**Background**

We supply motors and drives to builders of CNC machine tools, who bolt them to the feed axes of their own machines. They need an AC servo motor with a holding brake and an absolute encoder. It drives a ball screw directly, on level and upright axes, amid oil mist and splashed coolant. About 3,000 are needed a year. It sells in the middle of the market: cost matters, but a stopped machine costs the user more.

**Goals**

- 9.8 N m rated, 24.5 N m peak, 3,000 rpm, from a 200 V three-phase servo drive.
- Rated torque without a break, bolted to a steel plate in still air at 40 °C.
- Cogging below 3 % of rated torque, for smooth slow feeds.
- With the supply lost, the brake holds 14 N m. It opens on 24 V DC, 10 % low.
- The position, whole turns included, is known at power-up without a reference run.
- The shaft takes 900 N radially, 31 mm from the mounting face, with 450 N pushing inwards. The bearings last 10,000 h so loaded at full speed.

**Constraints**

- Mounting face: 130 mm square, pilot 110 h7, four M8 screws on a 145 mm circle, put in from behind.
- Shaft: plain, 26 h6, ending 62 mm in front of the face, with an M6 thread in its end.
- At most 225 mm behind the face and 125 mm above the axis, without plugs. Only the connectors and their mounts may stand outside the 130 mm square.
- At most 12.5 kg.
- IP65; storage down to −10 °C.
- Our cable sets fix the sockets: MIL-DTL-5015 size 18 with four contacts for power, size 14S with six for feedback, and a two-contact push-pull socket with an 11.4 mm barrel for the brake. The power and feedback cables leave towards the shaft end, as a guard stands close behind the motor.

# The design

## What the screw asks of a 130 mm frame

Shaft power is 9.8 × 314 rad/s = 3.08 kW. With bearing centres 16 and 151.5 mm behind the mounting face, 900 N at 31 mm in front puts 900 × (135.5 + 47) / 135.5 = 1,212 N on the front bearing and 312 N on the rear. Bending at the front bearing is 42 N m, or 16 MPa in a 30 mm shaft. Even trebled by the circlip groove, that is far below the 250 MPa or so that C45 bears in rotating bending. Seats and bearings therefore set the shaft's diameters, not strength.

The hard parts are length and heat. Core, brake, two bearings and encoder must fit in 225 mm, with no fan.

## Choices that set the length

| Choice | Taken | Alternative | Why it loses |
|---|---|---|---|
| Rotor | Surface magnets, direct drive | Induction rotor | At about half the gap shear the 56 mm core doubles, and the motor reaches 257 mm |
| Winding | One coil per tooth, heads 8.5 mm long | Coils spread over several slots | Crossing heads need some 20 to 25 mm per end, which uses up the spare length |
| Poles | 10, with 12 slots | 8, with 12 slots | 24 cogging steps a turn instead of 60, and stronger ones |
| Brake | Between front bearing and core | Behind the rear bearing | The bearing span shrinks by the brake's 37 mm, front load rises to about 1,330 N, and lining dust is next to the encoder |
| Housings | Aluminium | Cast iron | An estimated 2.3 kg becomes 6.1 kg, and the motor nearly 15 kg |
| Encoder | Own bearings, spring mount | Disc straight on the shaft | Shaft and housing grow apart by 166 × 11.4e-6 × 80 K = 0.15 mm, which would change the reading gap |

## Torque from a 56 mm core

The rotor is 70 mm across in a 71.2 mm bore, a gap of 0.6 mm. Rated torque needs a shear of 9.8 / (2π × 0.0353² × 0.056) = 22 kPa, reasonable for neodymium magnets without a fan. Ten poles at 3,000 rpm give 250 Hz, so the stator uses 0.35 mm low-loss sheet. The rotor sees a nearly steady field and takes 0.5 mm sheet.

Each magnet weighs 27 g and pulls outwards with 0.027 × 0.033 × 314² = 88 N at full speed. Glue and a 0.3 mm glass-fibre band hold it; the band alone would carry all ten at 10 × 88 / (2π × 0.3 × 56) = 8 MPa, of the several hundred it can bear.

Each coil has 50 turns of 1.0 mm wire, with two paths per phase. I estimate a back-EMF of 143 V between lines hot and 159 V cold at full speed, below the drive's 200 V. What the winding's resistance and inductance add, above all at the 34 A peak, must still be worked out. Current is then 3,080 / (√3 × 143) = 12.4 A, or 6.2 A per path.

## Keeping the core tight when hot

The core is shrunk into the housing by 0.09 mm. Aluminium outgrows steel by 11.4e-6 per K, so this grip is gone after 0.09 / (118 × 11.4e-6) = 67 K, near 87 °C. I expect the housing at about 100 °C. Two shrunk lands therefore only centre the core. Between them is a recess 0.12 mm deep, filled with epoxy cured at 130 °C. Below that temperature the housing always presses on the bond.

## Bearings: one locked, one floating

The front bearing is a 6206. With both shaft loads its equivalent load is 0.56 × 1,212 + 1.8 × 450 = 1,490 N, and its life (19,500 / 1,490)³ million turns, about 12,500 h at 3,000 rpm. A 6006 would last about 4,500 h.

A housing shoulder and a screwed ring lock its outer ring. A circlip and the brake hub lock the inner one. The rear 6204 floats against a 90 N wave washer, since the bearing span changes by 0.12 mm with heat. It runs in a steel sleeve, as a bare aluminium bore would open by 0.04 mm round it.

The front seat does open, by 0.06 mm. Four M4 screws at 1.2 N m clamp the ring with about 6 kN, and friction on both its faces (0.15) then resists 1.8 kN, above the 1,212 N when cold. Hot, the seat also outgrows the ring lengthwise, by 16 × 11.4e-6 × 80 K = 0.015 mm, which slackens the clamp. The force left must be worked out, then tested hot; if it is too low, this seat needs a steel sleeve too.

## A brake that fails closed

Six springs of 107 N press a lined disc between armature and end plate. Torque is 642 N × 2 faces × 0.35 × 36.25 mm = 16.3 N m. The disc slides on a splined hub, so both faces share the load. Three spacers set the 0.25 mm gap and carry the armature's torque. They come in three lengths, picked to suit the measured parts.

## Connectors, leads and sealing

Forward-facing plugs need elbows on top. These stand 20 mm to either side of the centre line, which leaves about 10 mm between the feedback barrel and the power elbow. The phase leads rise through a paper-lined window and lie folded in the elbow, so the receptacle draws out for soldering. Sleeves cover its live cups. The feedback leads have a loop and a plug at the encoder board, so the cover comes off first. An eye on the brake's end plate keeps the brake leads off the armature.

A lip seal, O-rings at the four housing joints and the brake socket, and gaskets at the elbows keep coolant out. One elbow screw hole runs through into the motor and relies on thread lock.

## Pieces and processes at 3,000 a year

| Pieces | Material | Process | What it asks of the shape |
|---|---|---|---|
| Front housing, brake carrier, rear shield, encoder cover, elbows | A380 | Die cast, machined | Draft, cored ears, 0.6 mm stock on machined faces |
| Stator housing | 6063-T6 | Extruded, bored, milled | One constant section |
| Stator and rotor sheets | M270-35A, M400-50A | Stamped, bonded | Rounded corners |
| Tooth insulators | PBT-GF30 V0 | Injection moulded | Flat parting face on the core |
| Shaft | C45 | Turned, milled, ground | Steps down from one collar, wheel run-outs |
| Brake body; armature | S235 | Turned; laser cut and ground | Soft steel for the flux |
| Brake disc, end plate, bearing retainer | C45 | Laser cut | Flat |
| Brake hub | C45 | Turned, hobbed, broached | Room for the hob |
| Encoder body; hub | 6061-T6; stainless 303 | Turned | The hub's journal and bore from one chucking |
| Encoder mount | Stainless 301 | Laser cut | 0.3 mm flat strip |
| Elbow gaskets | FKM | Die cut | Flat sheet |

Bearings, seals, magnets, linings, brake coil, code disc, receptacles, hot-surface sign and screws are bought.

## Assembly round a magnetic rotor

The wound core is bonded into its housing, and the rear shield goes on. Rotor, brake and front housing are built as one unit. It enters the stator once, guided between the shaft's centres so that the magnets cannot snap to the bore. Four M6 tie bolts close it from the mounting face, and a pin allows only one way round. Encoder, cover and power elbow follow.

The encoder can be changed from behind. The brake cannot: the whole rotor must come out. That is the price of its place, and as a stopped machine is costly, the buyer must still say whether exchanging the whole motor will do.

## Check against the brief

The model does not yet include the stronger brake required below: it still has the 107 N springs and the shorter coil.

- **Torque and speed: to be tested.** Losses are estimated at 186 W, with the winding near 125 °C. The encoder board lives at about 100 °C, but its JST GH plugs and sockets are rated to 85 °C only and must give way to a type made for this heat. The housing is too hot to touch, so the rating plate carries the hot-surface sign, to the side of the power plug, and the manual asks the machine builder for a guard wherever a hand can reach the motor.
- **Cogging: to be tested.** Estimate under 2 %.
- **Brake, 14 N m: missed once the linings glaze; to be tested when fresh.** 16.3 N m at a friction of 0.35; linings glazed to 0.21 hold only about the rated torque, and an upright axis could drop. Before release the friction of glazed linings must be measured and the springs raised to suit, at 0.21 to at least 14 / (2 × 0.21 × 0.03625) = 920 N together, with a longer coil that still opens them at 21.6 V. Spline play lets a held shaft turn about 0.5°.
- **Brake opening at 21.6 V: to be tested.** Estimated pull is 730 N against 642 N, a thin margin. The stronger springs need a pull well above 920 N.
- **Position at power-up: to be tested.** Turns are counted on a backup cell in the drive's cabinet.
- **Shaft loads and 10,000 h:** met for bearing fatigue, at 12,500 h. Grease life at this heat is to be tested, and the hold on the front bearing's outer ring to be worked out and tested.
- **Mounting face, shaft end and sockets:** met: 130 mm square, pilot 110 h7, four 9 mm holes on 145 mm, open from behind; 26 h6 to 62 mm, with M6; sizes 18 and 14S facing the shaft end, and an 11.4 mm barrel.
- **Length:** met, 201 of 225 mm; the 24 mm left over has room for the longer brake coil. **Height above axis:** met, 109.3 of 125 mm. **Inside the 130 mm square:** met; the body tapers from 130 to 128 mm, and only connectors and their mounts stand out.
- **Mass:** 11 kg estimated against 12.5 kg; to be weighed.
- **IP65 and cold storage:** to be tested.
- **Cost:** not costed. Six die-casting tools are the main risk at this volume; they and the pieces must be priced before release.

design.py (build123d, millimetres) builds the pieces and their assembly, and ends with product, the parts list, where each made piece names the folder of its shop programs. Its other words: bodies: what moves as one, the first standing still; joins: how the copies of a body hold; joints: a tree, each at 0 in the pose drawn; after: joints that move first; stops: copies that meet at the end of a range; springs: their two ends; cables: drawn only; order: each copy with the way it comes from, and how far; show: about six seconds of the product at work; stands: false if it is held, hung or bolted down; mounted: what a wall, door or bench holds; part_of: the larger machine; in_place: wound, tied or threaded where it sits; carries: the load of its use; yearly: how many are made in a year; spec: the ratings, loads, sizes and flows of such a product; drives: what moves each axis; tools: tool points with their payload; tolerances: datums, sizes and fits that matter, by piece. Part 1 of 3:

FILE: design.py
"""AC servo motor for a machine tool's feed axis: 9.8 N m at 3000 rpm, holding brake, absolute encoder.

Round pieces are drawn about Z, which points to the shaft end, with Y up. A name that ends in _Z is a station
along the shaft, measured from the flange face. Contours are lists of (radius, z) or (radius, z, corner radius).
"""
import math
from collections import defaultdict, namedtuple
from functools import cache

from build123d import *


# Flange: 130 mm servo frame, four M8 bolts on PCD 145, pilot 110 h7
FLANGE = 130
FLANGE_T = 13.5
FLANGE_CORNER_D = 170
FLANGE_CORNER_R = 4
MOUNT_PCD = 145
MOUNT_HOLE = 9
MOUNT_SPOT = (17, 0.4)  # spot face for an ISO 7089 M8 washer: diameter, depth
PILOT_D = 110
PILOT_H = 3
FACE_RECESS = 1.5
AXIS_HEIGHT = FLANGE / 2

# Body: a square with a flute in each corner, in four sections
BODY = 128
EAR = 82  # width of a flat side
EAR_R = 2
EAR_REACH = math.ceil(math.hypot(BODY, EAR) / 2)  # radius that the corners sweep
FLUTE_R = 12
FLUTE_ROOT_R = 1.5
FRONT_L = 54
CARRIER_L = 25
HOUSING_L = 72
SHIELD_T = 6
SHIELD_L = 13.5
SHIELD_EDGE_R = 0.8
SHIELD_RING_D = 120
CARRIER_Z = -FRONT_L
HOUSING_Z = CARRIER_Z - CARRIER_L
SHIELD_Z = HOUSING_Z - HOUSING_L
COVER_Z = SHIELD_Z - SHIELD_L
SLOPE = (FLANGE - BODY) / 2 / -HOUSING_Z  # the two front castings taper from the flange to the body
DRAFT = math.degrees(math.atan(SLOPE))
CORE_DRAFT = 1.5
BOSS_DRAFT = 3
STOCK = 0.6  # on the machined faces of castings
CAST_R = 0.8  # in their corners
NOSE = 0.4  # radius in turned corners
LEAD = 0.6  # lead-in chamfer
SEAM = 0.3  # chamfer at the seams
SLIP = 0.08  # play of the cover's and the brake's pilot, on the diameter
SEAT = 0.01  # grip of a bearing ring, on the diameter

# Joints between the sections: a pilot, with an O-ring in a step round it or in a groove of its own
FRONT_REGISTER_D = 122
FRONT_RING_BORE = 119.5
REGISTER_D = 118
REAR_REGISTER_D = 116
REGISTER_PLAY = 0.02  # on the diameter: these three pilots lie between the bearings, and keep the shaft square to the flange
SPIGOT_H = 3
GROOVED_SPIGOT_H = 4.5
SPIGOT_WALL = 2.5
CORD = 1.5
GLAND_W = 2
GLAND_DEPTH = 1.15
SHIELD_SCREW_AT = (57, 34)
TIE_AT = (35, 57)
TIE_HOLE = 6.4
TIE_SEAT = 8
TIE_L = 80
SHIELD_SCREW_L = 16
CLOCK_PIN = (4, 40)  # ISO 8752, through one ear of the carrier: the three front sections go together one way only
CLOCK_PIN_AT = (60.5, 22.5)
CLOCK_PIN_WALL, CLOCK_PIN_TAPER, CLOCK_PIN_SLOT = 0.8, 0.75, 0.5
CLOCK_PIN_OUT = (CLOCK_PIN[1] - CARRIER_L) / 2
CLOCK_HOLE = (4.3, CLOCK_PIN_OUT + 1)  # in the sections on either side: diameter, depth
CLOCK_CORE_FROM = CLOCK_PIN_AT[1] + 4  # that ear's core stops short of the pin

# Metric screws: pitch, tap drill, clearance hole
Thread = namedtuple("Thread", "pitch drill clear")
THREADS = {2: Thread(0.4, 1.6, 2.4), 2.5: Thread(0.45, 2.05, 2.9), 3: Thread(0.5, 2.5, 3.4), 4: Thread(0.7, 3.3, 4.5), 5: Thread(0.8, 4.2, 5.5), 6: Thread(1, 5, 6.6)}
CAP_HEADS = {4: (7, 4, 3), 6: (10, 6, 5)}  # ISO 4762: head diameter, height, key
BUTTON_HEADS = {3: (5.7, 1.65, 2), 4: (7.6, 2.2, 2.5)}  # ISO 7380
PAN_HEADS = {2: (4, 1.6), 2.5: (5, 2.1), 3: (5.6, 2.4), 4: (8, 3.1)}  # ISO 7045
SUNK_HEAD = 2.24  # ISO 10642: head diameter over thread diameter
SPRING_WASHER_T = 0.8
PLAIN_WASHER_T = 0.5
DRILL_POINT = 140

# Bearings, seal and circlips (DIN 625, DIN 3760, DIN 471)
Bearing = namedtuple("Bearing", "bore od width inner outer edge")
FRONT_BEARING = Bearing(30, 62, 16, 40, 52, 1)  # 6206
REAR_BEARING = Bearing(20, 47, 14, 28.6, 38.6, 1)  # 6204
ENCODER_BEARING = Bearing(15, 24, 5, 17.9, 21, 0.3)  # 6802
Circlip = namedtuple("Circlip", "groove slot t lug back hole wide gap")
FRONT_CLIP = Circlip(28.6, 1.6, 1.5, 5, 3.5, 2, 4, 4.2)
REAR_CLIP = Circlip(19, 1.3, 1.2, 4, 2.6, 2, 4, 3.6)
SnapRing = namedtuple("SnapRing", "groove slot t wide gap")
ENCODER_CLIP = SnapRing(14.3, 1.1, 1, 1.4, 2.5)  # for a DIN 471 groove, but without lugs, so that it touches the thin bearing's inner ring only
SEAL_OD = 47
SEAL_W = 7
SEAL_Z = 2.5  # its open side, which faces the oil and coolant outside
FRONT_BEARING_Z = -8  # front face
FRONT_BEARING_END_Z = FRONT_BEARING_Z - FRONT_BEARING.width
REAR_BEARING_Z = -144.5
REAR_BEARING_END_Z = REAR_BEARING_Z - REAR_BEARING.width
Wave = namedtuple("Wave", "od bore t fitted")
REAR_WAVE = Wave(46.6, 39.2, 0.6, 2.2)
ENCODER_WAVE = Wave(23.6, 21, 0.3, 1)

# Bushes where leads pass through metal
LEAD_HOLE = 5
BUSH_BORE = 3.6
BUSH_L = 11
BUSH_COLLAR = (7, 1)

# Inside of the front housing
FRONT_WALL_Z = -6
FRONT_THROAT_D = 42
FRONT_TOP_WALL = 7  # at most, under the brake connector
HUB_WALL = 5
RIB_T = 3
RETAINER_PCD = 76
RETAINER_BOSS_D = 9
RETAINER_D = 88
RETAINER_BORE = 54
RETAINER_T = 4
RETAINER_NIP = 0.2  # the hub ends this short of the bearing, so that the retainer clamps the narrowest outer ring too
RETAINER_SCREW_L = 12
RETAINER_CORES = ((4.5, -9), (2.4, -16))  # each boss is cored blind from the front and from the rear: diameter and station of the tip
DEEP_DRAFT = 1.4
EAR_CORE = [(62.2, 18.5, 2.3), (62.2, 39.4, 4), (49.4, 39.4, 2.3)]  # each ear is cored from the rear
CLOCKED_EAR_CORE = [(EAR_CORE[0][0], CLOCK_CORE_FROM, 2), *EAR_CORE[1:], (57.3, CLOCK_CORE_FROM, 2)]
FLANGE_CORE = [(62.8, 11, 1.8), (62.8, 52, 2), (54, 43.5, 6), (44.5, 43.5, 1.8), (56.2, 25.5, 20)]  # and the flange from the front, as deep as the tie bolts' seats
SCREW_RIB = (4, 57.3)  # under the brake connector's screws: width, height of its crest

# Stator: 12 slots, one coil on each tooth
SLOTS = 12
STACK = 56
STATOR_SHEET = 0.35  # thin, low-loss steel for 250 Hz
STATOR_SHEETS = round(STACK / STATOR_SHEET)
CORE_Z = -82.5
CORE_END_Z = CORE_Z - STACK
STATOR_SHRINK = 0.09  # on two lands, which centre the core
BOND_BAND = (-15, -46)  # between them it is bonded with epoxy that is cured at 130 C, so the joint stays pressed at any working heat
BOND_DEPTH = 0.12
BOND_RAMP = 0.5
KEY_NOTCH = (3, 1.2)  # for the stacking, winding and shrinking fixtures: width, depth
STATOR_BORE = 71.2
TOOTH_W = 9.5
TIP_W = 15
TIP_BACK = 37.8
YOKE_AT = 52
SLOT_R = 0.5
FIRST_TOOTH = 15
LINER_T = 0.25  # aramid paper in each slot
LINER_PLAY = 0.02
LINER_CUFF = 2.5  # beyond the core, lapped over the insulators: 2.7 of creepage
LINER_LIP = 35.1  # it wraps the tooth's tip as far as this: 3.2 of creepage, and a slot mouth of 3.1
PHASE_PAPER = (38, 53)  # a U between each two coils, from the slot's mouth to its floor
INSULATOR_T = 1.6
INSULATOR_CAP = 3  # its crown, under the winding
INSULATOR_OUTER = (25, 6)  # its outer flange: width, and a height that the phase leads clear
COIL_END = 8.5  # beyond the core
COIL_GAP = 2.8  # between neighbours, for a winding needle of 2.2
COIL_TURNS, COIL_WIRE = 50, 1.0  # they fill 52 % of a coil's side
SWITCH_SIZE = (5.5, 12, 3.5)
SWITCH_AT = 46.5
SWITCH_ANGLE = 135
EXTRUDED_BORE = 113
BORE_RELIEF = 2.5  # undercut before the shoulder that stops the core
WINDOW_SIZE = (16, 8.5)
WINDOW_R = 3.2
WINDOW_Z = -141.25
WINDOW_FLAP = 4  # of its liner, folded over the front edge, round which the phase leads bend

# Rotor: 10 crowned surface magnets under a band; against 12 slots they cog by under 2 % of the rated torque
POLES = 10
ROTOR_SHEET = 0.5
ROTOR_SHEETS = round(STACK / ROTOR_SHEET)
ROTOR_D = 70
BAND_T = 0.3
ROTOR_CORE_D = 62
BOND = 0.05
MAGNET_ARC = 32
MAGNET_CROWN_R = 26
POLE_RIB = (0.8, 1.9)  # height, width
VENT_D = 6
VENT_PCD = 49
TAB_W = 5.8
TAB_H = 2.5
BALANCE_D = 69
BALANCE_T = 4

# Shaft: plain h6 end for a friction clamp
SHAFT_D = 26
SHAFT_TIP_Z = 62
SHAFT_CHAMFER = 1.5
MARK_FROM_TIP = 11.5
MARK = (0.5, 0.15)  # the faint ring: width, depth
END_THREAD = 20  # M6
SEAL_LAND_Z = 3.2
SEAL_RAMP = 4
ROTOR_BORE = 36
ROTOR_PRESS = 0.06  # in the balance rings
CORE_PRESS = 0.04  # in the laminations
SEAL_LAND_D = 29.95  # the bearing and the brake hub pass over it
COLLAR_D = 41
COLLAR_T = 4
REAR_SHOULDER_D = 26
STUB_D = 10
RELIEF = (2, 0.3)  # run-out for the grinding wheel: width, depth
KEY_W, KEY_H, KEY_L, KEY_SHAFT_DEPTH, KEY_HUB_DEPTH = 6, 6, 14, 3.5, 2.8  # DIN 6885 A
KEY_Z = -33.5
TAB_SLOT_DEPTH = 3

# Spring-applied brake, 16 N m; glazed to a friction of 0.21 it still holds the rated torque
BRAKE_Z = -68  # its back, on the carrier's web
BRAKE_D = 100
BRAKE_BORE = 40
BRAKE_BODY_L = 22
BRAKE_PILOT_L = 11
BRAKE_GROOVE = (56, 78, 17)  # inner diameter, outer diameter, depth
BRAKE_POTTING = 0.2
BRAKE_PCD = 89
BRAKE_GAP = 0.25  # made to 0.2 to 0.3; hot and at 21.6 V the coil still pulls in across a worn 0.35
BRAKE_LEAD_AT = 8
BRAKE_GUIDE = (54, 10)  # an eye on the end plate holds the leads off the armature: radius, width
SPRINGS = 6
SPRING_OD, SPRING_WIRE, SPRING_COILS, SPRING_FREE = 7.5, 1.4, 7, 20.6  # 107 N each as fitted
SPRING_POCKET = (8, 16)
SPRING_ANGLE = 45
SPACER_ANGLE = 75
BRAKE_SCREW_ANGLE = 15
ARMATURE_T = 5.8
ARMATURE_BORE = 42
DISC_T = 2  # ground
DISC_D = 79
LINING_T = 1.5  # bought ground to 0.02
LINING_BORE = 66
LINED_T = LINING_T + BOND  # with its glue line
END_PLATE_T = 3.8
END_PLATE_BORE = 60
SPACER_D = 8
SPACER_PLAY = 0.3
SPACER_L = BRAKE_GAP + ARMATURE_T + DISC_T + 2 * LINED_T
SPACER_GRADES = (-0.05, 0, 0.05)  # the set is picked to suit the armature and the lined disc as measured
PLATE_SCREW_L = 20
BRAKE_SCREW_L = 12
SPLINE_MODULE, SPLINE_TEETH, SPLINE_PLAY = 2, 23, 0.1
SPLINE_Z = (-33, -39.3)
BRAKE_HUB_D = 40
BRAKE_HUB_L = 20
BRAKE_HUB_PRESS = 0.03
PULLER_GROOVE = (19, 14, 3)  # in the hub's neck: floor radius, rear flank, width
POLE_FACE_Z = BRAKE_Z + BRAKE_BODY_L
ARMATURE_Z = POLE_FACE_Z + BRAKE_GAP
DISC_Z = ARMATURE_Z + ARMATURE_T + LINED_T
END_PLATE_Z = POLE_FACE_Z + SPACER_L
BRAKE_HUB_Z = FRONT_BEARING_END_Z - BRAKE_HUB_L
WEB_T = 3.5
WEB_RECESS = 2.5
WEB_BORE = 44
CARRIER_SPIGOT_WALLS = (3, 2)  # front, rear
CARRIER_CORE = (62.3, 39.3, 62.4)  # each ear is cored through, between a corner and a radius
CARRIER_PIN_CORE = 2.8  # the clocking pin's hole, as cast

# Inside of the rear shield
SHIELD_WALL = 4
SLEEVE_D = 52
SLEEVE_PRESS = 0.08
SLEEVE_CLOSE = 0.03  # pressing closes its bore by this, and the bearing must still float
SLEEVE_LIP = 1.5
SLEEVE_THROAT_D = 36
SLEEVE_L = REAR_BEARING.width + REAR_WAVE.fitted + SLEEVE_LIP
SLEEVE_Z = REAR_BEARING_Z - SLEEVE_L
COVER_SPIGOT_WALL = 4.5
SENSOR_HOLE = (35.5, 168)  # radius, angle
PRY_SLOT = (8, 1.5, 54)  # two, under the cover's rim: width, depth, radius of the round end's centre
PRY_ANGLE = 80

# Encoder cover
COVER_D = 104
COVER_L = 36.5
COVER_EDGE_R = 3
COVER_DRAFT = 0.8
COVER_BORE = 98
COVER_BORE_L = 5.5
COVER_END_T = 2.5
COVER_RING_BORE = 95.5
LUG_PCD = 112
LUG_ANGLE = 60
LUG_D = 8
LUG_L = 6
COVER_SCREW_L = 12
PEDESTAL_TOP = 66.5
PEDESTAL_WALL = 3.4
PEDESTAL_TRAY = 5

# Encoder, with z = 0 on the face that its spring mount holds
MOUNT_T = 0.3
MOUNT_SPAN = 82
MOUNT_RINGS = (47, 52, 60)  # inner ring's outside, outer ring's inside and outside
MOUNT_ARM = 8
MOUNT_SCREW_SPAN = 39
MOUNT_SCREW_L = 5
ENCODER_Z = COVER_Z - GROOVED_SPIGOT_H - MOUNT_T
ENCODER_D = 60
ENCODER_NOSE = (30, 2)
ENCODER_LAND = 1
ENCODER_SHOULDER = 1
ENCODER_BOND = 0.02  # a wave washer spreads the outer rings, and they are bonded so, warm
ENCODER_ROOM_D = 46
ENCODER_FLOOR = ENCODER_NOSE[1] - 2 * ENCODER_BEARING.width - ENCODER_SHOULDER - ENCODER_WAVE.fitted
ENCODER_HUB_FRONT = 4.3
ENCODER_HUB_FLANGE = (24, 2)
ENCODER_HUB_DEPTH = 14
CODE_DISC_D, CODE_DISC_BORE, CODE_DISC_T = 44, 12, 1
CODE_DISC_PILOT = (CODE_DISC_BORE - 0.02, CODE_DISC_T - 0.1)  # the error once a turn that is left is measured at the end test and stored in the encoder
CODE_DISC_AT = ENCODER_FLOOR - 1 - ENCODER_HUB_FLANGE[1]
RING_MAGNET = (15, 10, 5)
ENCODER_HUB_END = CODE_DISC_AT - CODE_DISC_T - RING_MAGNET[2]
ENCODER_WEB = CODE_DISC_AT - CODE_DISC_T
ENCODER_COUNTERBORE = 7.5
ENCODER_SCREW_L = 12
READING_GAP = 2.4  # from the disc to the board
BOARD_AT = CODE_DISC_AT - CODE_DISC_T - READING_GAP
BOARD_T = 1.6
BOARD_BORE = 17
BOARD_PCD = 53
BOARD_ANGLE = 30
BOARD_SCREW_L = 6
SOCKET_AT = 22  # middle of each socket, from the axis
SOCKET_SIZE = (4.05, 4.25)  # JST GH, side entry: depth, height
SOCKET_PITCH = 1.25
LATCH = (1.5, 0.45)  # barb on the plug: length, height; without its thumb lever
SHAFT_END_Z = ENCODER_Z + ENCODER_HUB_FRONT - ENCODER_HUB_DEPTH

# Connector elbows, with X toward the shaft end and Z up. Receptacles: MIL-DTL-5015 box mounts MS3102, sizes 18 and 14S
Receptacle = namedtuple("Receptacle", "flange t pitch barrel length lip thread tpi shell pins pin_circle pin_d")
POWER_RECEPTACLE = Receptacle(34, 3, 27, 28.6, 19.05, 1.2, 15.9, 18, 25, 4, 12, 2.4)  # 1-1/8-18 UNEF
FEEDBACK_RECEPTACLE = Receptacle(30, 2.5, 23, 22.2, 14.3, 2.5, 9.5, 20, 19, 6, 9, 1.6)  # 7/8-20 UNEF
SHELL_L = 7
CUP_L = 4
CUP_WALL = 0.6
CUP_SLEEVE = (0.5, 7)  # over each live cup of the power receptacle and the end of its lead: wall, length
Elbow = namedtuple("Elbow", "station side length base rear_cut front_cut step back back_cut slope width height seat centre screw_l receptacle")
POWER = Elbow(-129, 20, 41, 10.3, 10.5, 10.5, 3, -18, 9, (8, 10), 35, 44.8, 16.5, 28.3, 16, POWER_RECEPTACLE)
FEEDBACK = Elbow(-177, -20, 35, 4.3, 8.5, 5, 3, -15.5, 7, (7, 7), 31, 32.8, 17.5, 18.3, 10, FEEDBACK_RECEPTACLE)
ELBOW_W = 38
ELBOW_NOSE_W = 16  # width of the base's short ends
ELBOW_NECK_W = 21
ELBOW_BACK_W = 9
ELBOW_EDGE_R = 2
ELBOW_DRAFT = 1
ELBOW_WALL = 2.5
ELBOW_SCREW_AT = (-1.2, 14.2)
ELBOW_RECEPTACLE_SCREW_L = 8
GASKET_T = 1
GASKET_GAP = 0.8  # as squeezed; the rubber is 50 Shore A, so that two M3 screws do it
ELBOW_RIM = 1.2  # it stands metal on metal, round a recess that holds the gasket
RECESS_R = 4.2
GASKET_INSET = ELBOW_RIM + 0.2
GASKET_WEB = 2.4
EARTH_AT = (10.5, 5)  # in the power elbow
EARTH_SCREW_L = 10
EARTH_LUG = (8, 1.6, 18, 4.2, 7)  # palm width and thickness, length, barrel diameter and length

# Brake connector
BRAKE_SOCKET_Z = -11
BRAKE_SEAT = 64.3
BRAKE_BASE = (20, 7)
BRAKE_BASE_R = 2
BRAKE_FLANGE = (18, 2.2)
BRAKE_PITCH = 13
BRAKE_BARREL = (11.4, 10, 12)  # diameter at the root and at the lip, height
BRAKE_SHELL_D = 8
BRAKE_BASE_SCREW_L = 12

# Rating plate
PLATE_SIZE = (42, 60)
PLATE_R = 1.5
PLATE_T = 0.2
PLATE_Z = -51
SIGN_SIDE = 25  # hot-surface sign, a triangle on the plate
SIGN_AT = (0, -15)  # from the plate's middle, clear of the power plug above

CENTRED_UP = (Align.CENTER, Align.CENTER, Align.MIN)
CENTRED_DOWN = (Align.CENTER, Align.CENTER, Align.MAX)


def tan(degrees):
    return math.tan(math.radians(degrees))


def polar(radius, degrees):
    return radius * math.cos(math.radians(degrees)), radius * math.sin(math.radians(degrees))


def circle_of(diameter, count, first=0):
    return [polar(diameter / 2, first + 360 * k / count) for k in range(count)]


def square_of(side):
    return [(x * side / 2, y * side / 2) for x, y in ((1, 1), (-1, 1), (-1, -1), (1, -1))]


def turned_by(point, degrees):
    c, s = polar(1, degrees)
    return (point[0] * c - point[1] * s, point[0] * s + point[1] * c, *point[2:])


def pinwheel(point):
    return [turned_by(point, 90 * k) for k in range(4)]


def both_sides(points):
    """A closed outline from its half at +Y."""
    return [*points, *[(p[0], -p[1], *p[2:]) for p in reversed(points)]]


TIE_HOLES = pinwheel(TIE_AT)
SHIELD_HOLES = pinwheel(SHIELD_SCREW_AT)
MOUNT_HOLES = circle_of(MOUNT_PCD, 4, 45)
RETAINER_HOLES = circle_of(RETAINER_PCD, 4, 45)
LUG_HOLES = circle_of(LUG_PCD, 4, LUG_ANGLE)
PRY_ANGLES = (PRY_ANGLE, PRY_ANGLE + 180)
SPRING_HOLES = circle_of(BRAKE_PCD, SPRINGS, SPRING_ANGLE)
SPACER_HOLES = circle_of(BRAKE_PCD, 3, SPACER_ANGLE)
BRAKE_HOLES = circle_of(BRAKE_PCD, 3, BRAKE_SCREW_ANGLE)
MOUNT_EAR_HOLES = circle_of(MOUNT_SPAN, 2)
MOUNT_BODY_HOLES = circle_of(MOUNT_SCREW_SPAN, 2, 90)
BOARD_HOLES = circle_of(BOARD_PCD, 3, BOARD_ANGLE)
ELBOW_HOLES = both_sides([ELBOW_SCREW_AT])
WASHERS_T = SPRING_WASHER_T + PLAIN_WASHER_T

# Tapped holes: thread, and how far its screw goes in (None: tapped through)
Tap = namedtuple("Tap", "d reach")
TIE_TAP = Tap(6, TIE_L + TIE_SEAT + HOUSING_Z)
SHIELD_TAP = Tap(5, SHIELD_SCREW_L - SHIELD_T)
COVER_TAP = Tap(4, COVER_SCREW_L - LUG_L)
MOUNT_TAP = Tap(3, MOUNT_SCREW_L - MOUNT_T)
BOARD_TAP = Tap(2.5, BOARD_SCREW_L - BOARD_T)
PLATE_TAP = Tap(4, PLATE_SCREW_L - END_PLATE_T - SPACER_L)
BRAKE_TAP = Tap(4, BRAKE_SCREW_L - WEB_T)
RETAINER_TAP = Tap(4, RETAINER_SCREW_L - RETAINER_T)
ELBOW_TAP = Tap(3, 4.5)
RECEPTACLE_TAP = Tap(3, 4.8)
BRAKE_BASE_TAP = Tap(2, BRAKE_BASE_SCREW_L - BRAKE_BASE[1] - BRAKE_FLANGE[1])
SHAFT_END_TAP = Tap(6, END_THREAD - 2)
STUB_TAP = Tap(4, ENCODER_SCREW_L - (ENCODER_HUB_FRONT - ENCODER_HUB_DEPTH - ENCODER_WEB))


def tap_depths(tap):
    """How deep a blind hole is threaded, and drilled at full diameter."""
    pitch = THREADS[tap.d].pitch
    return tap.reach + 2 * pitch, tap.reach + 4 * pitch


def outline(points, plane=Plane.XY):
    """A sketch through points; a third number rounds that corner."""
    with BuildSketch(plane) as sketch:
        Polygon(*[p[:2] for p in points], align=None)
        for radius in sorted({p[2] for p in points if len(p) > 2 and p[2]}):
            spots = [Vector(p[:2]) for p in points if p[2:] == (radius,)]
            fillet([v for v in sketch.vertices() if any((Vector(v) - s).length < 1e-6 for s in spots)], radius)
    return sketch.sketch


def half_section(points):
    return outline(points, Plane.XZ)


def inside_of(contour):
    """The half section between a contour and the axis."""
    return half_section([(0, contour[0][1]), *contour, (0, contour[-1][1])])


def outside_of(contour, beyond):
    """The half section of what a lathe takes off outside a contour, which ends past the piece."""
    return half_section([*contour, (contour[-1][0], beyond), (contour[0][0], beyond)])


def drafted(sketch, start, end, angle):
    """The sketch drawn from z = start, where it is widest, to z = end."""
    way = (0, 0, math.copysign(1, end - start))
    with BuildPart() as prism:
        extrude(Pos(0, 0, start) * sketch, amount=abs(end - start), dir=way)
        draft(prism.faces().filter_by(Axis.Z, reverse=True), Plane((0, 0, start), z_dir=way), angle)
    return prism.part


@cache
def spun(*points):
    with BuildPart() as solid:
        revolve(inside_of(points), Axis.Z)
    return solid.part


def pin(diameter, start, end, angle=BOSS_DRAFT):
    """A round boss or core pin that has that diameter at its tip, z = end."""
    return spun((diameter / 2 + abs(end - start) * tan(angle), start), (diameter / 2, end))


def core_pin(diameter, start, end, angle=BOSS_DRAFT):
    """The same with its tip rounded, for a cast bore."""
    return spun((diameter / 2 + abs(end - start) * tan(angle), start), (diameter / 2, end, CAST_R), (diameter / 4, end))


def pocket(points, start, end, angle):
    """A core that goes in from z = start, rounded at its tip."""
    with BuildPart() as core:
        add(drafted(outline(points), start, end, angle))
        fillet(core.faces().sort_by(Axis.Z)[0 if end < start else -1].edges(), CAST_R)
    return core.part


def inside_corners(part):
    """Its sharp hollow edges."""
    meeting = defaultdict(list)
    for face in part.faces():
        for edge in face.edges():
            meeting[edge].append(face.normal_at(edge @ 0.5))
    return ShapeList(edge for edge, normals in meeting.items() if normals[0].cross(normals[-1]).dot(edge % 0.5) < -0.4)


def blind_thread(tap):
    """A tapped hole that goes down from z = 0."""
    (threaded, drilled), core = tap_depths(tap), THREADS[tap.d].drill / 2
    return spun((tap.d / 2, 1), (tap.d / 2, -threaded), (core, -threaded), (core, -drilled), (0.01, -drilled - core / tan(DRILL_POINT / 2)))


def blind_hole(d, depth):
    """A drilled hole that goes down from z = 0."""
    return spun((d / 2, 1), (d / 2, -depth), (0.01, -depth - d / 2 / tan(DRILL_POINT / 2)))


def on_face(z, points, up=1):
    """Places on a face at z that looks along +Z or -Z."""
    return [Location((*p, z), (0, 0 if up > 0 else 180, 0)) for p in points]


def on_top(height, points):
    """Places (x, z) on a face that looks up."""
    return [Location((x, height, z), (-90, 0, 0)) for x, z in points]


def in_elbow(elbow, points):
    """Points of an elbow's plan as (x, station)."""
    return [(elbow.side + y, elbow.station + x) for x, y in points]


def body_outline(grow=0):
    half, ear = BODY / 2 + grow, EAR / 2 + grow
    corner = [(half, ear, EAR_R + grow), (ear, ear, FLUTE_R - grow), (ear, half, EAR_R + grow)]
    return [turned_by(p, 90 * k) for k in range(4) for p in corner]


def growth(station):
    return (station - HOUSING_Z) * SLOPE


def register(diameter, face, way):
    """The mouth of a section at z = face: O-ring step and lead-in of the bore, which runs along way."""
    r = diameter / 2
    return [(r + GLAND_W, face - way), (r + GLAND_W, face + way * GLAND_DEPTH, NOSE), (r + SEAM, face + way * GLAND_DEPTH), (r, face + way * (GLAND_DEPTH + SEAM))]


def spigot(diameter, face, way):
    """A pilot that stands on the face at z = face and points along way, and that face."""
    r, tip = (diameter - REGISTER_PLAY) / 2, face + way * SPIGOT_H
    return [(r - SPIGOT_WALL - 1.5, tip), (r - SEAM, tip), (r, tip - way * SEAM), (r, face, NOSE), (EAR_REACH + 1, face)]


def grooved_spigot(diameter, play, wall, face, way, beyond):
    """A longer pilot, and the face that it stands on out to radius beyond."""
    r, tip = (diameter - play) / 2, face + way * GROOVED_SPIGOT_H
    return [(r - wall, tip), (r - SEAM, tip), (r, tip - way * SEAM), (r, face, NOSE), (beyond, face)]


def grooves(rows):
    """Half sections of grooves: floor radius, the flank toward -Z, width."""
    with BuildSketch(Plane.XZ) as sketch:
        for floor, z, width in rows:
            with Locations((floor, z)):
                Rectangle(2, width, align=(Align.MIN, Align.MIN))
    return sketch.sketch


def rib(inner, outer, floor, top):
    """A radial rib along X."""
    with BuildSketch() as plan:
        with Locations(((inner + outer) / 2, 0)):
            Rectangle(outer - inner, RIB_T + 2 * abs(top - floor) * tan(CORE_DRAFT))
    return drafted(plan.sketch, floor, top, CORE_DRAFT)


# ---------------------------------------------------------------- housings

HUB_END_Z = FRONT_BEARING_END_Z + RETAINER_NIP
SEAL_FLOOR_Z = SEAL_Z - SEAL_W
FRONT_FACE = [(SEAL_OD / 2 - 2, PILOT_H), (PILOT_D / 2 - LEAD, PILOT_H), (PILOT_D / 2, PILOT_H - LEAD), (PILOT_D / 2, 0, NOSE), (FLANGE_CORNER_D / 2 + 2, 0)]
FRONT_SEAL_BORE = [(SEAL_OD / 2 + LEAD, PILOT_H + 1), (SEAL_OD / 2, PILOT_H - LEAD), (SEAL_OD / 2, SEAL_FLOOR_Z, NOSE), (FRONT_THROAT_D / 2 - 1.5, SEAL_FLOOR_Z)]
FRONT_REGISTER = [(FRONT_REGISTER_D / 2 + LEAD, CARRIER_Z), (FRONT_REGISTER_D / 2, CARRIER_Z + LEAD), (FRONT_REGISTER_D / 2, CARRIER_Z + GROOVED_SPIGOT_H + 1, NOSE),
                  (FRONT_REGISTER_D / 2 - 1.5, CARRIER_Z + GROOVED_SPIGOT_H + 1)]
FRONT_BEARING_BORE = [(RETAINER_PCD / 2 + RETAINER_BOSS_D / 2 + 1, HUB_END_Z), (FRONT_BEARING.od / 2 + LEAD, HUB_END_Z), (FRONT_BEARING.od / 2, HUB_END_Z + LEAD),
                      (FRONT_BEARING.od / 2, FRONT_BEARING_Z, NOSE), (RETAINER_BORE / 2, FRONT_BEARING_Z), (RETAINER_BORE / 2, FRONT_BEARING_Z + 1, NOSE),
                      (FRONT_THROAT_D / 2, FRONT_BEARING_Z + 1), (FRONT_THROAT_D / 2, SEAL_FLOOR_Z + 1.5)]
BRAKE_BASE_HOLES = [(x, BRAKE_SOCKET_Z + z) for x, z in square_of(BRAKE_PITCH)]
BRAKE_SEAT_SIZE, BRAKE_SEAT_R, BRAKE_SEAT_Z = (BRAKE_BASE[0] + 1, BRAKE_BASE[0] + 7), 3.2, BRAKE_SOCKET_Z + 2
BRAKE_LEAD_WAY = BRAKE_SHELL_D - 1
MOUNT_SEAT_Z = MOUNT_SPOT[1] - FLANGE_T


def eightfold(core):
    return [side.rotate(Axis.Z, 90 * k) for side in (core, core.mirror(Plane.XZ)) for k in range(4)]


@cache
def flange_cores():
    return eightfold(pocket(FLANGE_CORE, STOCK, -TIE_SEAT, BOSS_DRAFT))


@cache
def front_housing_casting():
    rear, top, hub_end = CARRIER_Z - STOCK, PILOT_H + STOCK, HUB_END_Z - STOCK
    room, hub = FRONT_REGISTER_D / 2 - STOCK, FRONT_BEARING.od / 2 + HUB_WALL
    with BuildSketch() as flange:
        Rectangle(BODY + 2 * growth(STOCK), BODY + 2 * growth(STOCK))
        Circle(FLANGE_CORNER_D / 2, mode=Mode.INTERSECT)
        fillet(flange.vertices(), FLANGE_CORNER_R)
    with BuildSketch() as corner:
        with Locations((EAR / 2 + growth(rear - 1),) * 2):
            RectangleRounded(EAR, EAR, FLUTE_R - growth(rear - 1), align=(Align.MIN, Align.MIN))
    with BuildPart() as flute:
        add(drafted(corner.sketch, rear - 1, -FLANGE_T, DRAFT))
        fillet(flute.faces().sort_by(Axis.Z)[-1].edges(), FLUTE_ROOT_R)
    with BuildPart() as casting:
        add(drafted(flange.sketch, STOCK, rear, DRAFT))
        with PolarLocations(0, 4):
            add(flute.part, mode=Mode.SUBTRACT)
        on_skin = lambda p: max(abs(p.X), abs(p.Y)) > BODY / 2 + growth(p.Z) - 0.01 or math.hypot(p.X, p.Y) > FLANGE_CORNER_D / 2 - 1
        fillet(casting.edges().filter_by(lambda e: rear + 1 < (e @ 0.5).Z < -FLANGE_T + 0.01 and on_skin(e @ 0.5)), EAR_R)
        revolve(inside_of([(PILOT_D / 2 + 2, 0), (PILOT_D / 2 + 2, STOCK), (PILOT_D / 2 + STOCK + 0.1, STOCK, CAST_R), (PILOT_D / 2 + STOCK - 0.1, top)]), Axis.Z)
        revolve(half_section([(hub - 8, top), (hub - 7.5, -FACE_RECESS, 1.5), (PILOT_D / 2 - 4, -FACE_RECESS, 1.5), (PILOT_D / 2 - 3.5, top)]), Axis.Z, mode=Mode.SUBTRACT)
        revolve(inside_of([(room, rear), (room + (rear - FRONT_WALL_Z) * tan(DEEP_DRAFT), FRONT_WALL_Z, 1.5), (hub + 0.8, FRONT_WALL_Z, 2), (hub, hub_end)]), Axis.Z, mode=Mode.SUBTRACT)
        with PolarLocations(0, 4, 45):
            add(rib(hub, room, FRONT_WALL_Z + 0.5, HUB_END_Z + 3))
        with Locations(*RETAINER_HOLES):
            add(pin(RETAINER_BOSS_D, FRONT_WALL_Z + 0.5, hub_end, 2))
        with Locations(*[(x, SCREW_RIB[1] + SCREW_RIB[0] / 2) for x, _ in BRAKE_BASE_HOLES[:2]]):
            add(pin(SCREW_RIB[0], FRONT_WALL_Z + 0.5, BRAKE_SOCKET_Z - BRAKE_BASE[0] / 2, CORE_DRAFT))
        fillet(inside_corners(casting.part), CAST_R)
        add(core_pin(FRONT_BEARING.od - 1.5, hub_end, FRONT_BEARING_Z - STOCK, CORE_DRAFT), mode=Mode.SUBTRACT)
        add(pin(FRONT_THROAT_D - 1.4, FRONT_BEARING_Z - STOCK, SEAL_FLOOR_Z + STOCK), mode=Mode.SUBTRACT)
        add(core_pin(SEAL_OD - 1.5, top, SEAL_FLOOR_Z + STOCK), mode=Mode.SUBTRACT)
        with Locations(*MOUNT_HOLES):
            add(pin(MOUNT_HOLE - 1.5, -FLANGE_T, STOCK, 2), mode=Mode.SUBTRACT)
        add(eightfold(pocket(EAR_CORE, rear, -FLANGE_T, DEEP_DRAFT))[1:], mode=Mode.SUBTRACT)
        add(pocket(CLOCKED_EAR_CORE, rear, -FLANGE_T, DEEP_DRAFT), mode=Mode.SUBTRACT)
        add(flange_cores(), mode=Mode.SUBTRACT)
        with Locations(*RETAINER_HOLES):
            add([pin(d, start, end, 2) for (d, end), start in zip(RETAINER_CORES, (0, hub_end))], mode=Mode.SUBTRACT)
    return casting.part


def make_front_housing():
    with BuildPart() as housing:
        add(front_housing_casting())
        revolve(outside_of(FRONT_FACE, PILOT_H + 2), Axis.Z, mode=Mode.SUBTRACT)
        revolve(inside_of(FRONT_SEAL_BORE), Axis.Z, mode=Mode.SUBTRACT)
        with Locations((0, 0, CARRIER_Z)):
            Cylinder(FLANGE, 2, align=CENTRED_DOWN, mode=Mode.SUBTRACT)
        revolve(inside_of(FRONT_REGISTER), Axis.Z, mode=Mode.SUBTRACT)
        revolve(inside_of([(FRONT_BEARING_BORE[0][0], HUB_END_Z - 2), *FRONT_BEARING_BORE]), Axis.Z, mode=Mode.SUBTRACT)
        with Locations(*MOUNT_HOLES):
            Cylinder(MOUNT_HOLE / 2, FLANGE_T + 0.5, align=CENTRED_DOWN, mode=Mode.SUBTRACT)
        with Locations(*on_face(-TIE_SEAT, TIE_HOLES)):
            Cylinder(TIE_HOLE / 2, FLANGE_T - TIE_SEAT + 2, align=CENTRED_DOWN, mode=Mode.SUBTRACT)
        with Locations(*on_face(MOUNT_SEAT_Z, MOUNT_HOLES)):
            Cylinder(MOUNT_SPOT[0] / 2, FLANGE_T, align=CENTRED_DOWN, mode=Mode.SUBTRACT)
        with Locations(*on_face(HUB_END_Z, RETAINER_HOLES, -1)):
            add(blind_thread(RETAINER_TAP), mode=Mode.SUBTRACT)
        with Locations(*on_face(CARRIER_Z, [CLOCK_PIN_AT], -1)):
            add(blind_hole(*CLOCK_HOLE), mode=Mode.SUBTRACT)
        with BuildSketch(*on_top(BRAKE_SEAT, [(0, BRAKE_SEAT_Z)])):  # seat and lead hole of the brake connector
            RectangleRounded(*BRAKE_SEAT_SIZE, BRAKE_SEAT_R)
        extrude(amount=2, mode=Mode.SUBTRACT)
        with Locations(*on_top(BRAKE_SEAT, [(0, BRAKE_SOCKET_Z)])):
            Cylinder(BRAKE_LEAD_WAY / 2, FRONT_TOP_WALL, align=CENTRED_DOWN, mode=Mode.SUBTRACT)
        with Locations(*on_top(BRAKE_SEAT, BRAKE_BASE_HOLES)):
            add(blind_thread(BRAKE_BASE_TAP), mode=Mode.SUBTRACT)
    return housing.part


WEB_FRONT = BRAKE_Z - CARRIER_Z  # where the brake seats, in the carrier
WEB_BACK = WEB_FRONT - WEB_T
CARRIER_FRONT = grooved_spigot(FRONT_REGISTER_D, REGISTER_PLAY, 6, 0, 1, EAR_REACH + 1)
CARRIER_GROOVE = (FRONT_REGISTER_D / 2 - GLAND_DEPTH, 1, GLAND_W)
CARRIER_REAR = spigot(REGISTER_D, -CARRIER_L, -1)
CARRIER_SEAT = [(BRAKE_D / 2 + SEAM + 0.5, WEB_FRONT + WEB_RECESS + 0.5), (BRAKE_D / 2, WEB_FRONT + WEB_RECESS - SEAM), (BRAKE_D / 2, WEB_FRONT, NOSE), (WEB_BORE / 2 - 1, WEB_FRONT)]


def carrier_core(start, low=0):
    x, y, r = CARRIER_CORE
    with BuildSketch() as ear:
        with Locations((0, low)):
            Rectangle(x, y - low, align=(Align.MIN, Align.MIN))
        Circle(r, mode=Mode.SUBTRACT)
        fillet(ear.vertices().sort_by_distance((x, y))[1:], 1.4)
        fillet(ear.vertices().sort_by_distance((x, y))[0], 3.5)
    return drafted(ear.sketch, start, -CARRIER_L / 2, 2.6)


@cache
def carrier_cores(start):
    """The pins that core the ears from the face at z = start to the middle."""
    clocked_ear = [carrier_core(start, CLOCK_CORE_FROM), Pos(CLOCK_PIN_AT) * pin(CARRIER_PIN_CORE, start, -CARRIER_L / 2, CORE_DRAFT)]
    return clocked_ear + eightfold(carrier_core(start))[1:]


@cache
def brake_carrier_casting():
    rear, tip, heel, floor = -CARRIER_L - STOCK, GROOVED_SPIGOT_H + STOCK, -CARRIER_L - SPIGOT_H - STOCK, WEB_FRONT + WEB_RECESS
    front_r, rear_r = FRONT_REGISTER_D / 2, REGISTER_D / 2
    front_room, rear_room = front_r - CARRIER_SPIGOT_WALLS[0], rear_r - CARRIER_SPIGOT_WALLS[1]
    with BuildPart() as casting:
        add(drafted(outline(body_outline(growth(CARRIER_Z + STOCK))), STOCK, rear, DRAFT))
        revolve(inside_of([(front_r + 0.4, tip), (front_r + STOCK, STOCK, CAST_R - 0.2), (front_r + 1.3, STOCK), (front_r + 1.3, rear), (rear_r + STOCK + 0.1, rear, CAST_R), (rear_r + STOCK - 0.1, heel)]), Axis.Z)
        revolve(inside_of([(front_room, tip), (front_room - 0.6, WEB_FRONT, CAST_R), (BRAKE_D / 2 + 4, WEB_FRONT, CAST_R), (BRAKE_D / 2 + 3.5, floor), (BRAKE_D / 2 - STOCK, floor), (BRAKE_D / 2 - STOCK - 0.1, WEB_FRONT + STOCK),
                           (WEB_BORE / 2, WEB_FRONT + STOCK), (WEB_BORE / 2 + 0.4, WEB_BACK), (rear_room - 0.4, WEB_BACK, CAST_R), (rear_room, heel)]), Axis.Z, mode=Mode.SUBTRACT)
        add(carrier_cores(STOCK) + carrier_cores(rear), mode=Mode.SUBTRACT)
    return casting.part


def countersunk_hole(d, length):
    """A clearance hole that goes down from z = 0, for an ISO 10642 head."""
    head, clear = SUNK_HEAD * d / 2, THREADS[d].clear / 2
    return spun((head, 0), (clear, clear - head), (clear, -length - 1))


def make_brake_carrier():
    with BuildPart() as carrier:
        add(brake_carrier_casting())
        revolve(outside_of(CARRIER_FRONT, GROOVED_SPIGOT_H + 2), Axis.Z, mode=Mode.SUBTRACT)
        revolve(grooves([CARRIER_GROOVE]), Axis.Z, mode=Mode.SUBTRACT)
        revolve(outside_of(CARRIER_REAR, -CARRIER_L - SPIGOT_H - 2), Axis.Z, mode=Mode.SUBTRACT)
        revolve(inside_of(CARRIER_SEAT), Axis.Z, mode=Mode.SUBTRACT)
        with Locations(*on_face(WEB_BACK, BRAKE_HOLES, -1)):
            add(countersunk_hole(4, WEB_T), mode=Mode.SUBTRACT)
        with Locations(CLOCK_PIN_AT):
            Cylinder(CLOCK_PIN[0] / 2, CARRIER_L, align=CENTRED_DOWN, mode=Mode.SUBTRACT)
    return carrier.part


CORE_STOP = CORE_END_Z - HOUSING_Z  # the shoulder that the core is pushed against
BOND_RECESS = [(REGISTER_D / 2, BOND_BAND[0]), (REGISTER_D / 2 + BOND_DEPTH, BOND_BAND[0] - BOND_RAMP), (REGISTER_D / 2 + BOND_DEPTH, BOND_BAND[1] + BOND_RAMP), (REGISTER_D / 2, BOND_BAND[1])]
HOUSING_BORE = [*register(REGISTER_D, 0, -1), *BOND_RECESS, (REGISTER_D / 2, CORE_STOP + BORE_RELIEF), (REGISTER_D / 2 + NOSE, CORE_STOP + 1.2), (REGISTER_D / 2 + NOSE, CORE_STOP, NOSE),
                (REAR_REGISTER_D / 2, CORE_STOP), (REAR_REGISTER_D / 2, -HOUSING_L)]
HOUSING_REAR = [*register(REAR_REGISTER_D, -HOUSING_L, 1), (REAR_REGISTER_D / 2 - 0.5, -HOUSING_L + GLAND_DEPTH + SEAM + 0.5)]
POWER_HOLES = [(x, z - HOUSING_Z) for x, z in in_elbow(POWER, ELBOW_HOLES)]  # the outer one is blind, the inner one goes through
EARTH_HOLE = [(x, z - HOUSING_Z) for x, z in in_elbow(POWER, [EARTH_AT])][0]
WINDOW_AT = (POWER.side, WINDOW_Z - HOUSING_Z)


def housing_wall(x):
    """Thickness of the stator housing's top at x."""
    return BODY / 2 - math.sqrt((REAR_REGISTER_D / 2) ** 2 - x ** 2)


def make_stator_housing():
    with BuildPart() as housing:
        extrude(outline(body_outline()), amount=-HOUSING_L)
        revolve(inside_of(HOUSING_BORE), Axis.Z, mode=Mode.SUBTRACT)
        revolve(inside_of(HOUSING_REAR), Axis.Z, mode=Mode.SUBTRACT)
        with Locations(*on_face(0, TIE_HOLES)):
            add(blind_thread(TIE_TAP), mode=Mode.SUBTRACT)
        with Locations(CLOCK_PIN_AT):
            add(blind_hole(*CLOCK_HOLE), mode=Mode.SUBTRACT)
        with Locations(*on_face(-HOUSING_L, SHIELD_HOLES, -1)):
            add(blind_thread(SHIELD_TAP), mode=Mode.SUBTRACT)
        with BuildSketch(*on_top(BODY / 2, [WINDOW_AT])):
            RectangleRounded(*WINDOW_SIZE, WINDOW_R)
        extrude(amount=-housing_wall(POWER.side + WINDOW_SIZE[0] / 2) - 1, mode=Mode.SUBTRACT)
        with Locations(*on_top(BODY / 2, POWER_HOLES[:1])):
            add(blind_thread(ELBOW_TAP), mode=Mode.SUBTRACT)
        for d, hole in ((3, POWER_HOLES[1]), (4, EARTH_HOLE)):
            with Locations(*on_top(BODY / 2, [hole])):
                Cylinder(d / 2, housing_wall(hole[0] + d), align=CENTRED_DOWN, mode=Mode.SUBTRACT)
    return housing.part


SHIELD_HUB = REAR_BEARING_Z - SHIELD_Z
SHIELD_END = -SHIELD_L - GROOVED_SPIGOT_H
SHIELD_FRONT = spigot(REAR_REGISTER_D, 0, 1)
SHIELD_BORE = [(SLEEVE_D / 2 + HUB_WALL + 1, SHIELD_HUB), (SLEEVE_D / 2 + LEAD, SHIELD_HUB), (SLEEVE_D / 2, SHIELD_HUB - LEAD), (SLEEVE_D / 2, SHIELD_HUB - SLEEVE_L, NOSE), (SLEEVE_THROAT_D / 2, SHIELD_HUB - SLEEVE_L)]
SHIELD_REAR = grooved_spigot(COVER_BORE, SLIP, 13, -SHIELD_L, -1, SHIELD_RING_D / 2 + 1)
SHIELD_GROOVE = (COVER_BORE / 2 - GLAND_DEPTH, SHIELD_END + 1.5, GLAND_W)


@cache
def rear_shield_casting():
    room, floor = REAR_REGISTER_D / 2 - SPIGOT_WALL, SHIELD_WALL - SHIELD_L
    hub, end, lip = SLEEVE_D / 2 + HUB_WALL - 1, SHIELD_END - STOCK, COVER_BORE / 2 - COVER_SPIGOT_WALL
    with BuildPart() as casting:
        add(drafted(outline(body_outline()), STOCK, -SHIELD_T, CORE_DRAFT))
        fillet(casting.faces().sort_by(Axis.Z)[0].edges(), SHIELD_EDGE_R)
        Cylinder(REAR_REGISTER_D / 2, 2 * SHIELD_L, mode=Mode.SUBTRACT)
        revolve(half_section([
            (SLEEVE_D / 2 - 0.3, SHIELD_HUB + STOCK), (hub, SHIELD_HUB + STOCK), (hub + 0.7, floor, 2), (room - 0.6, floor, 2), (room, SPIGOT_H + STOCK),
            (REAR_REGISTER_D / 2 + STOCK - 0.1, SPIGOT_H + STOCK), (REAR_REGISTER_D / 2 + STOCK + 0.1, STOCK, CAST_R), (SHIELD_RING_D / 2 + 1, STOCK),
            (SHIELD_RING_D / 2 + 1, -SHIELD_T), (SHIELD_RING_D / 2, -SHIELD_T, CAST_R - 0.2), (SHIELD_RING_D / 2 - 0.25, -SHIELD_L - STOCK),
            (COVER_BORE / 2 + STOCK + 0.1, -SHIELD_L - STOCK, CAST_R), (COVER_BORE / 2 + STOCK - 0.1, end), (lip, end), (lip - 0.4, -SHIELD_L, 1.5),
            (SLEEVE_THROAT_D / 2 + 1, -SHIELD_L), (SLEEVE_THROAT_D / 2 + 1.3, SHIELD_HUB - SLEEVE_L + STOCK), (SLEEVE_D / 2 - 0.8, SHIELD_HUB - SLEEVE_L + STOCK, CAST_R)]), Axis.Z)
        with PolarLocations(0, 4, LUG_ANGLE):
            add(rib(hub, room, floor - 0.5, floor + RIB_T))
        with Locations(*[polar(LUG_PCD / 2 - 1.5, LUG_ANGLE + 90 * k) for k in range(4)]):
            add(pin(LUG_D - 0.5, floor - 0.5, -0.5))
        fillet(inside_corners(casting.part), CAST_R)
        with Locations(*MOUNT_EAR_HOLES):
            add(pin(LUG_D, -SHIELD_L + 0.5, end))
    return casting.part


def make_rear_shield():
    with BuildPart() as shield:
        add(rear_shield_casting())
        revolve(outside_of(SHIELD_FRONT, SPIGOT_H + 2), Axis.Z, mode=Mode.SUBTRACT)
        revolve(inside_of([(SHIELD_BORE[0][0], SHIELD_HUB + 2), *SHIELD_BORE]), Axis.Z, mode=Mode.SUBTRACT)
        revolve(outside_of(SHIELD_REAR, SHIELD_END - 2), Axis.Z, mode=Mode.SUBTRACT)
        revolve(grooves([SHIELD_GROOVE]), Axis.Z, mode=Mode.SUBTRACT)
        with Locations(*on_face(-SHIELD_T, SHIELD_HOLES, -1)):
            add(countersunk_hole(5, SHIELD_T), mode=Mode.SUBTRACT)
        with Locations(*on_face(-SHIELD_L, LUG_HOLES, -1)):
            add(blind_thread(COVER_TAP), mode=Mode.SUBTRACT)
        with Locations(*on_face(SHIELD_END, MOUNT_EAR_HOLES, -1)):
            add(blind_thread(MOUNT_TAP), mode=Mode.SUBTRACT)
        with Locations((*polar(*SENSOR_HOLE), -SHIELD_L)):
            Cylinder(LEAD_HOLE / 2, SHIELD_WALL + 1, align=CENTRED_UP, mode=Mode.SUBTRACT)
        width, depth, radius = PRY_SLOT
        with BuildSketch(Plane.XY.offset(-SHIELD_L)):
            with PolarLocations(radius + width / 2, len(PRY_ANGLES), PRY_ANGLE):
                SlotCenterToCenter(width, width)
        extrude(amount=depth, mode=Mode.SUBTRACT)
    return shield.part


SLEEVE_R = (SLEEVE_D + SLEEVE_PRESS) / 2
SLEEVE_OUTSIDE = [(SLEEVE_R - LEAD, 0), (SLEEVE_R, LEAD), (SLEEVE_R, SLEEVE_L - SEAM), (SLEEVE_R - SEAM, SLEEVE_L)]
SLEEVE_SEAT_R = (REAR_BEARING.od + SLEEVE_CLOSE) / 2
SLEEVE_BORE = [(SLEEVE_SEAT_R + LEAD, SLEEVE_L), (SLEEVE_SEAT_R, SLEEVE_L - LEAD), (SLEEVE_SEAT_R, SLEEVE_LIP, 0.2), (SLEEVE_THROAT_D / 2, SLEEVE_LIP), (SLEEVE_THROAT_D / 2, 0)]


def make_bearing_sleeve():
    with BuildPart() as sleeve:
        revolve(half_section(SLEEVE_OUTSIDE + SLEEVE_BORE), Axis.Z)
    return sleeve.part

def elbow_plan(elbow, inset=0, r=1.5):
    """The eight-sided base, or a line that far inside it."""
    x, y, nose = elbow.length / 2, ELBOW_W / 2, ELBOW_NOSE_W / 2
    slant = lambda cut: math.degrees(math.atan2(y - nose, cut))
    along = lambda cut: cut + inset * tan(slant(cut) / 2)
    across = lambda cut: nose - inset * tan(45 - slant(cut) / 2)
    return both_sides([(x - inset, across(elbow.front_cut), r), (x - along(elbow.front_cut), y - inset, r), (along(elbow.rear_cut) - x, y - inset, r), (inset - x, across(elbow.rear_cut), r)])


PEDESTAL_AT = Location(Plane((FEEDBACK.side, PEDESTAL_TOP, FEEDBACK.station - COVER_Z), x_dir=(0, 0, 1), z_dir=(0, 1, 0)))  # the feedback elbow's seat on the cover
PEDESTAL_DEPTH = 40
COVER_RIM_R = SHIELD_RING_D / 2 + 0.5
COVER_MOUTH = [(COVER_RIM_R, STOCK + 1), (COVER_RIM_R, 0, NOSE), (COVER_BORE / 2 + LEAD, 0), (COVER_BORE / 2, -LEAD), (COVER_BORE / 2, -COVER_BORE_L, NOSE), (COVER_BORE / 2 - 1.5, -COVER_BORE_L)]


@cache
def pedestal_passage():
    """The cable way down the pedestal, between its two screw bosses, and a shallow tray in its overhang."""
    front = COVER_Z - COVER_BORE_L - 0.5 - FEEDBACK.station
    with BuildPart() as passage:
        for end, depth in ((front, PEDESTAL_DEPTH), (FEEDBACK.length, PEDESTAL_TRAY)):
            with BuildSketch(mode=Mode.PRIVATE) as plan:
                add(outline([p[:2] for p in elbow_plan(FEEDBACK, PEDESTAL_WALL)]))
                with Locations((end, 0)):
                    Rectangle(ELBOW_W, ELBOW_W, align=(Align.MIN, Align.CENTER), mode=Mode.SUBTRACT)
                with Locations(*[(x, y * 1.2) for x, y in ELBOW_HOLES]):
                    RectangleRounded(7, 12, 3.4, mode=Mode.SUBTRACT)
            add(drafted(plan.sketch, STOCK, -depth, CORE_DRAFT))
    return PEDESTAL_AT * passage.part


@cache
def cover_room():
    r, floor = COVER_BORE / 2 - 0.4, COVER_END_T - COVER_L
    return spun((r, STOCK), (r - (STOCK - floor) * tan(CORE_DRAFT), floor, 1.5), (r - 5, floor))


@cache
def encoder_cover_casting():
    x, y, nose, parting = FEEDBACK.length / 2, ELBOW_W / 2, ELBOW_NOSE_W / 2, COVER_Z + STOCK - FEEDBACK.station
    waist = y - (parting + x - FEEDBACK.rear_cut) * tan(COVER_DRAFT)
    with BuildPart() as pedestal:
        extrude(outline(both_sides([(x, nose, 1.5), (parting, y), (FEEDBACK.rear_cut - x, waist, 1.5), (-x, nose, 1.5)]), Plane(PEDESTAL_AT).offset(STOCK)), amount=-PEDESTAL_DEPTH)
        add(pin(SHIELD_RING_D + 2, SHIELD_L, STOCK), mode=Mode.SUBTRACT)  # it overhangs the rear shield
    with BuildSketch() as lug:
        with Locations((LUG_PCD / 2 - LUG_D / 4, 0)):
            SlotCenterToCenter(LUG_D / 2, LUG_D + 0.4)
    with BuildPart() as casting:
        revolve(inside_of([(COVER_D / 2, STOCK), (COVER_D / 2 - COVER_L * tan(COVER_DRAFT), -COVER_L, COVER_EDGE_R), (COVER_D / 4, -COVER_L)]), Axis.Z)
        add(pedestal.part)
        with PolarLocations(0, 4, LUG_ANGLE):
            add(drafted(lug.sketch, STOCK, -LUG_L, 2))
        fillet(inside_corners(casting.part).filter_by(lambda e: (e @ 0.5).Z < 0), CAST_R - 0.3)
        add(cover_room(), mode=Mode.SUBTRACT)
        add(pedestal_passage(), mode=Mode.SUBTRACT)
    return casting.part


def make_encoder_cover():
    with BuildPart() as cover:
        add(encoder_cover_casting())
        revolve(inside_of(COVER_MOUTH), Axis.Z, mode=Mode.SUBTRACT)
        with Locations(*LUG_HOLES):
            Cylinder(THREADS[4].clear / 2, LUG_L, align=CENTRED_DOWN, mode=Mode.SUBTRACT)
        with Locations(PEDESTAL_AT):
            Box(2 * ELBOW_W, 2 * ELBOW_W, 2, align=CENTRED_UP, mode=Mode.SUBTRACT)
            with Locations(*ELBOW_HOLES):
                add(blind_thread(ELBOW_TAP), mode=Mode.SUBTRACT)
    return cover.part


# ---------------------------------------------------------------- connectors

def elbow_mouth(elbow):
    """The receptacle's seat, with Z pointing out of the elbow."""
    return Location(Plane((elbow.seat, 0, elbow.centre), x_dir=(0, 1, 0), z_dir=(1, 0, 0)))


@cache
def elbow_bore(elbow):
    return elbow_mouth(elbow) * pin(elbow.receptacle.shell + 0.5, STOCK, elbow.step + ELBOW_WALL + 1 - elbow.seat, 2)


@cache
def elbow_room(elbow):
    """The pocket that opens downward."""
    wall, roof = ELBOW_WALL, elbow.centre + 0.36 * elbow.receptacle.shell
    front, side = elbow.seat - wall - 1.5, ELBOW_NECK_W / 2 - wall
    plan = both_sides([(front, ELBOW_NOSE_W / 2 - wall / 2, 2), (front - 3, side, 3), (elbow.back + elbow.back_cut + 1, side, 3), (elbow.back + wall, ELBOW_BACK_W / 2 - 1, 2)])
    with BuildPart() as room:
        add(drafted(outline(plan), -STOCK, roof, CORE_DRAFT))
        split(bisect_by=elbow_slope(elbow).offset(-wall), keep=Keep.BOTTOM)
        if elbow.base > 2 * wall:  # a tall base is hollow too
            with BuildSketch() as hollow:
                add(outline(elbow_plan(elbow, GASKET_INSET + GASKET_WEB + 0.3)))
                with Locations(*[(x, y * 1.2) for x, y in ELBOW_HOLES]):
                    RectangleRounded(8, 13.5, 3.9, mode=Mode.SUBTRACT)
            add(drafted(hollow.sketch, -STOCK, elbow.base - wall - 0.5, BOSS_DRAFT))
            add(pocket(both_sides([(elbow.step + wall + 7, ELBOW_SCREW_AT[1] - 0.5, 2.9), (elbow.step + wall, ELBOW_SCREW_AT[1] - 0.5, 2.9)]), -STOCK, elbow.base + 1, 2))
    return room.part


def elbow_slope(elbow):
    run, fall = elbow.slope
    return Plane((elbow.back + run, 0, elbow.height - 0.5), x_dir=(0, 1, 0), z_dir=(-fall, 0, run))


@cache
def elbow_casting(elbow):
    front = elbow.seat + STOCK
    with BuildPart() as neck:
        add(drafted(outline(both_sides([(elbow.step + 5, ELBOW_NECK_W / 2), (elbow.back + elbow.back_cut, ELBOW_NECK_W / 2, 2.5), (elbow.back, ELBOW_BACK_W / 2, 2.5)])), elbow.base, elbow.height - 0.5, ELBOW_DRAFT))
        split(bisect_by=elbow_slope(elbow), keep=Keep.BOTTOM)
        slope_and_top = neck.faces().filter_by(lambda f: f.normal_at().Z > 0.3)
        fillet(slope_and_top.edges().filter_by(lambda e: (e @ 0.5).X < elbow.step + 3), ELBOW_EDGE_R - 0.5)
    with BuildPart() as head:
        add(drafted(outline(both_sides([(front + 5, elbow.width / 2), (elbow.step, elbow.width / 2, ELBOW_EDGE_R + 1)])), elbow.base, elbow.height, ELBOW_DRAFT))
        fillet(head.faces().sort_by(Axis.Z)[-1].edges().filter_by(lambda e: (e @ 0.5).X < front), ELBOW_EDGE_R)
        split(bisect_by=Plane.YZ.offset(front), keep=Keep.BOTTOM)
    with BuildPart() as casting:
        add(drafted(outline([(x + STOCK * (x > elbow.length / 2 - 1), y, r) for x, y, r in elbow_plan(elbow)]), elbow.base, -STOCK, CORE_DRAFT))
        add(neck.part)
        add(head.part)
        add(elbow_room(elbow), mode=Mode.SUBTRACT)
        add(elbow_bore(elbow), mode=Mode.SUBTRACT)
    return casting.part


def gasket_recess(elbow):
    return elbow_plan(elbow, ELBOW_RIM, RECESS_R)
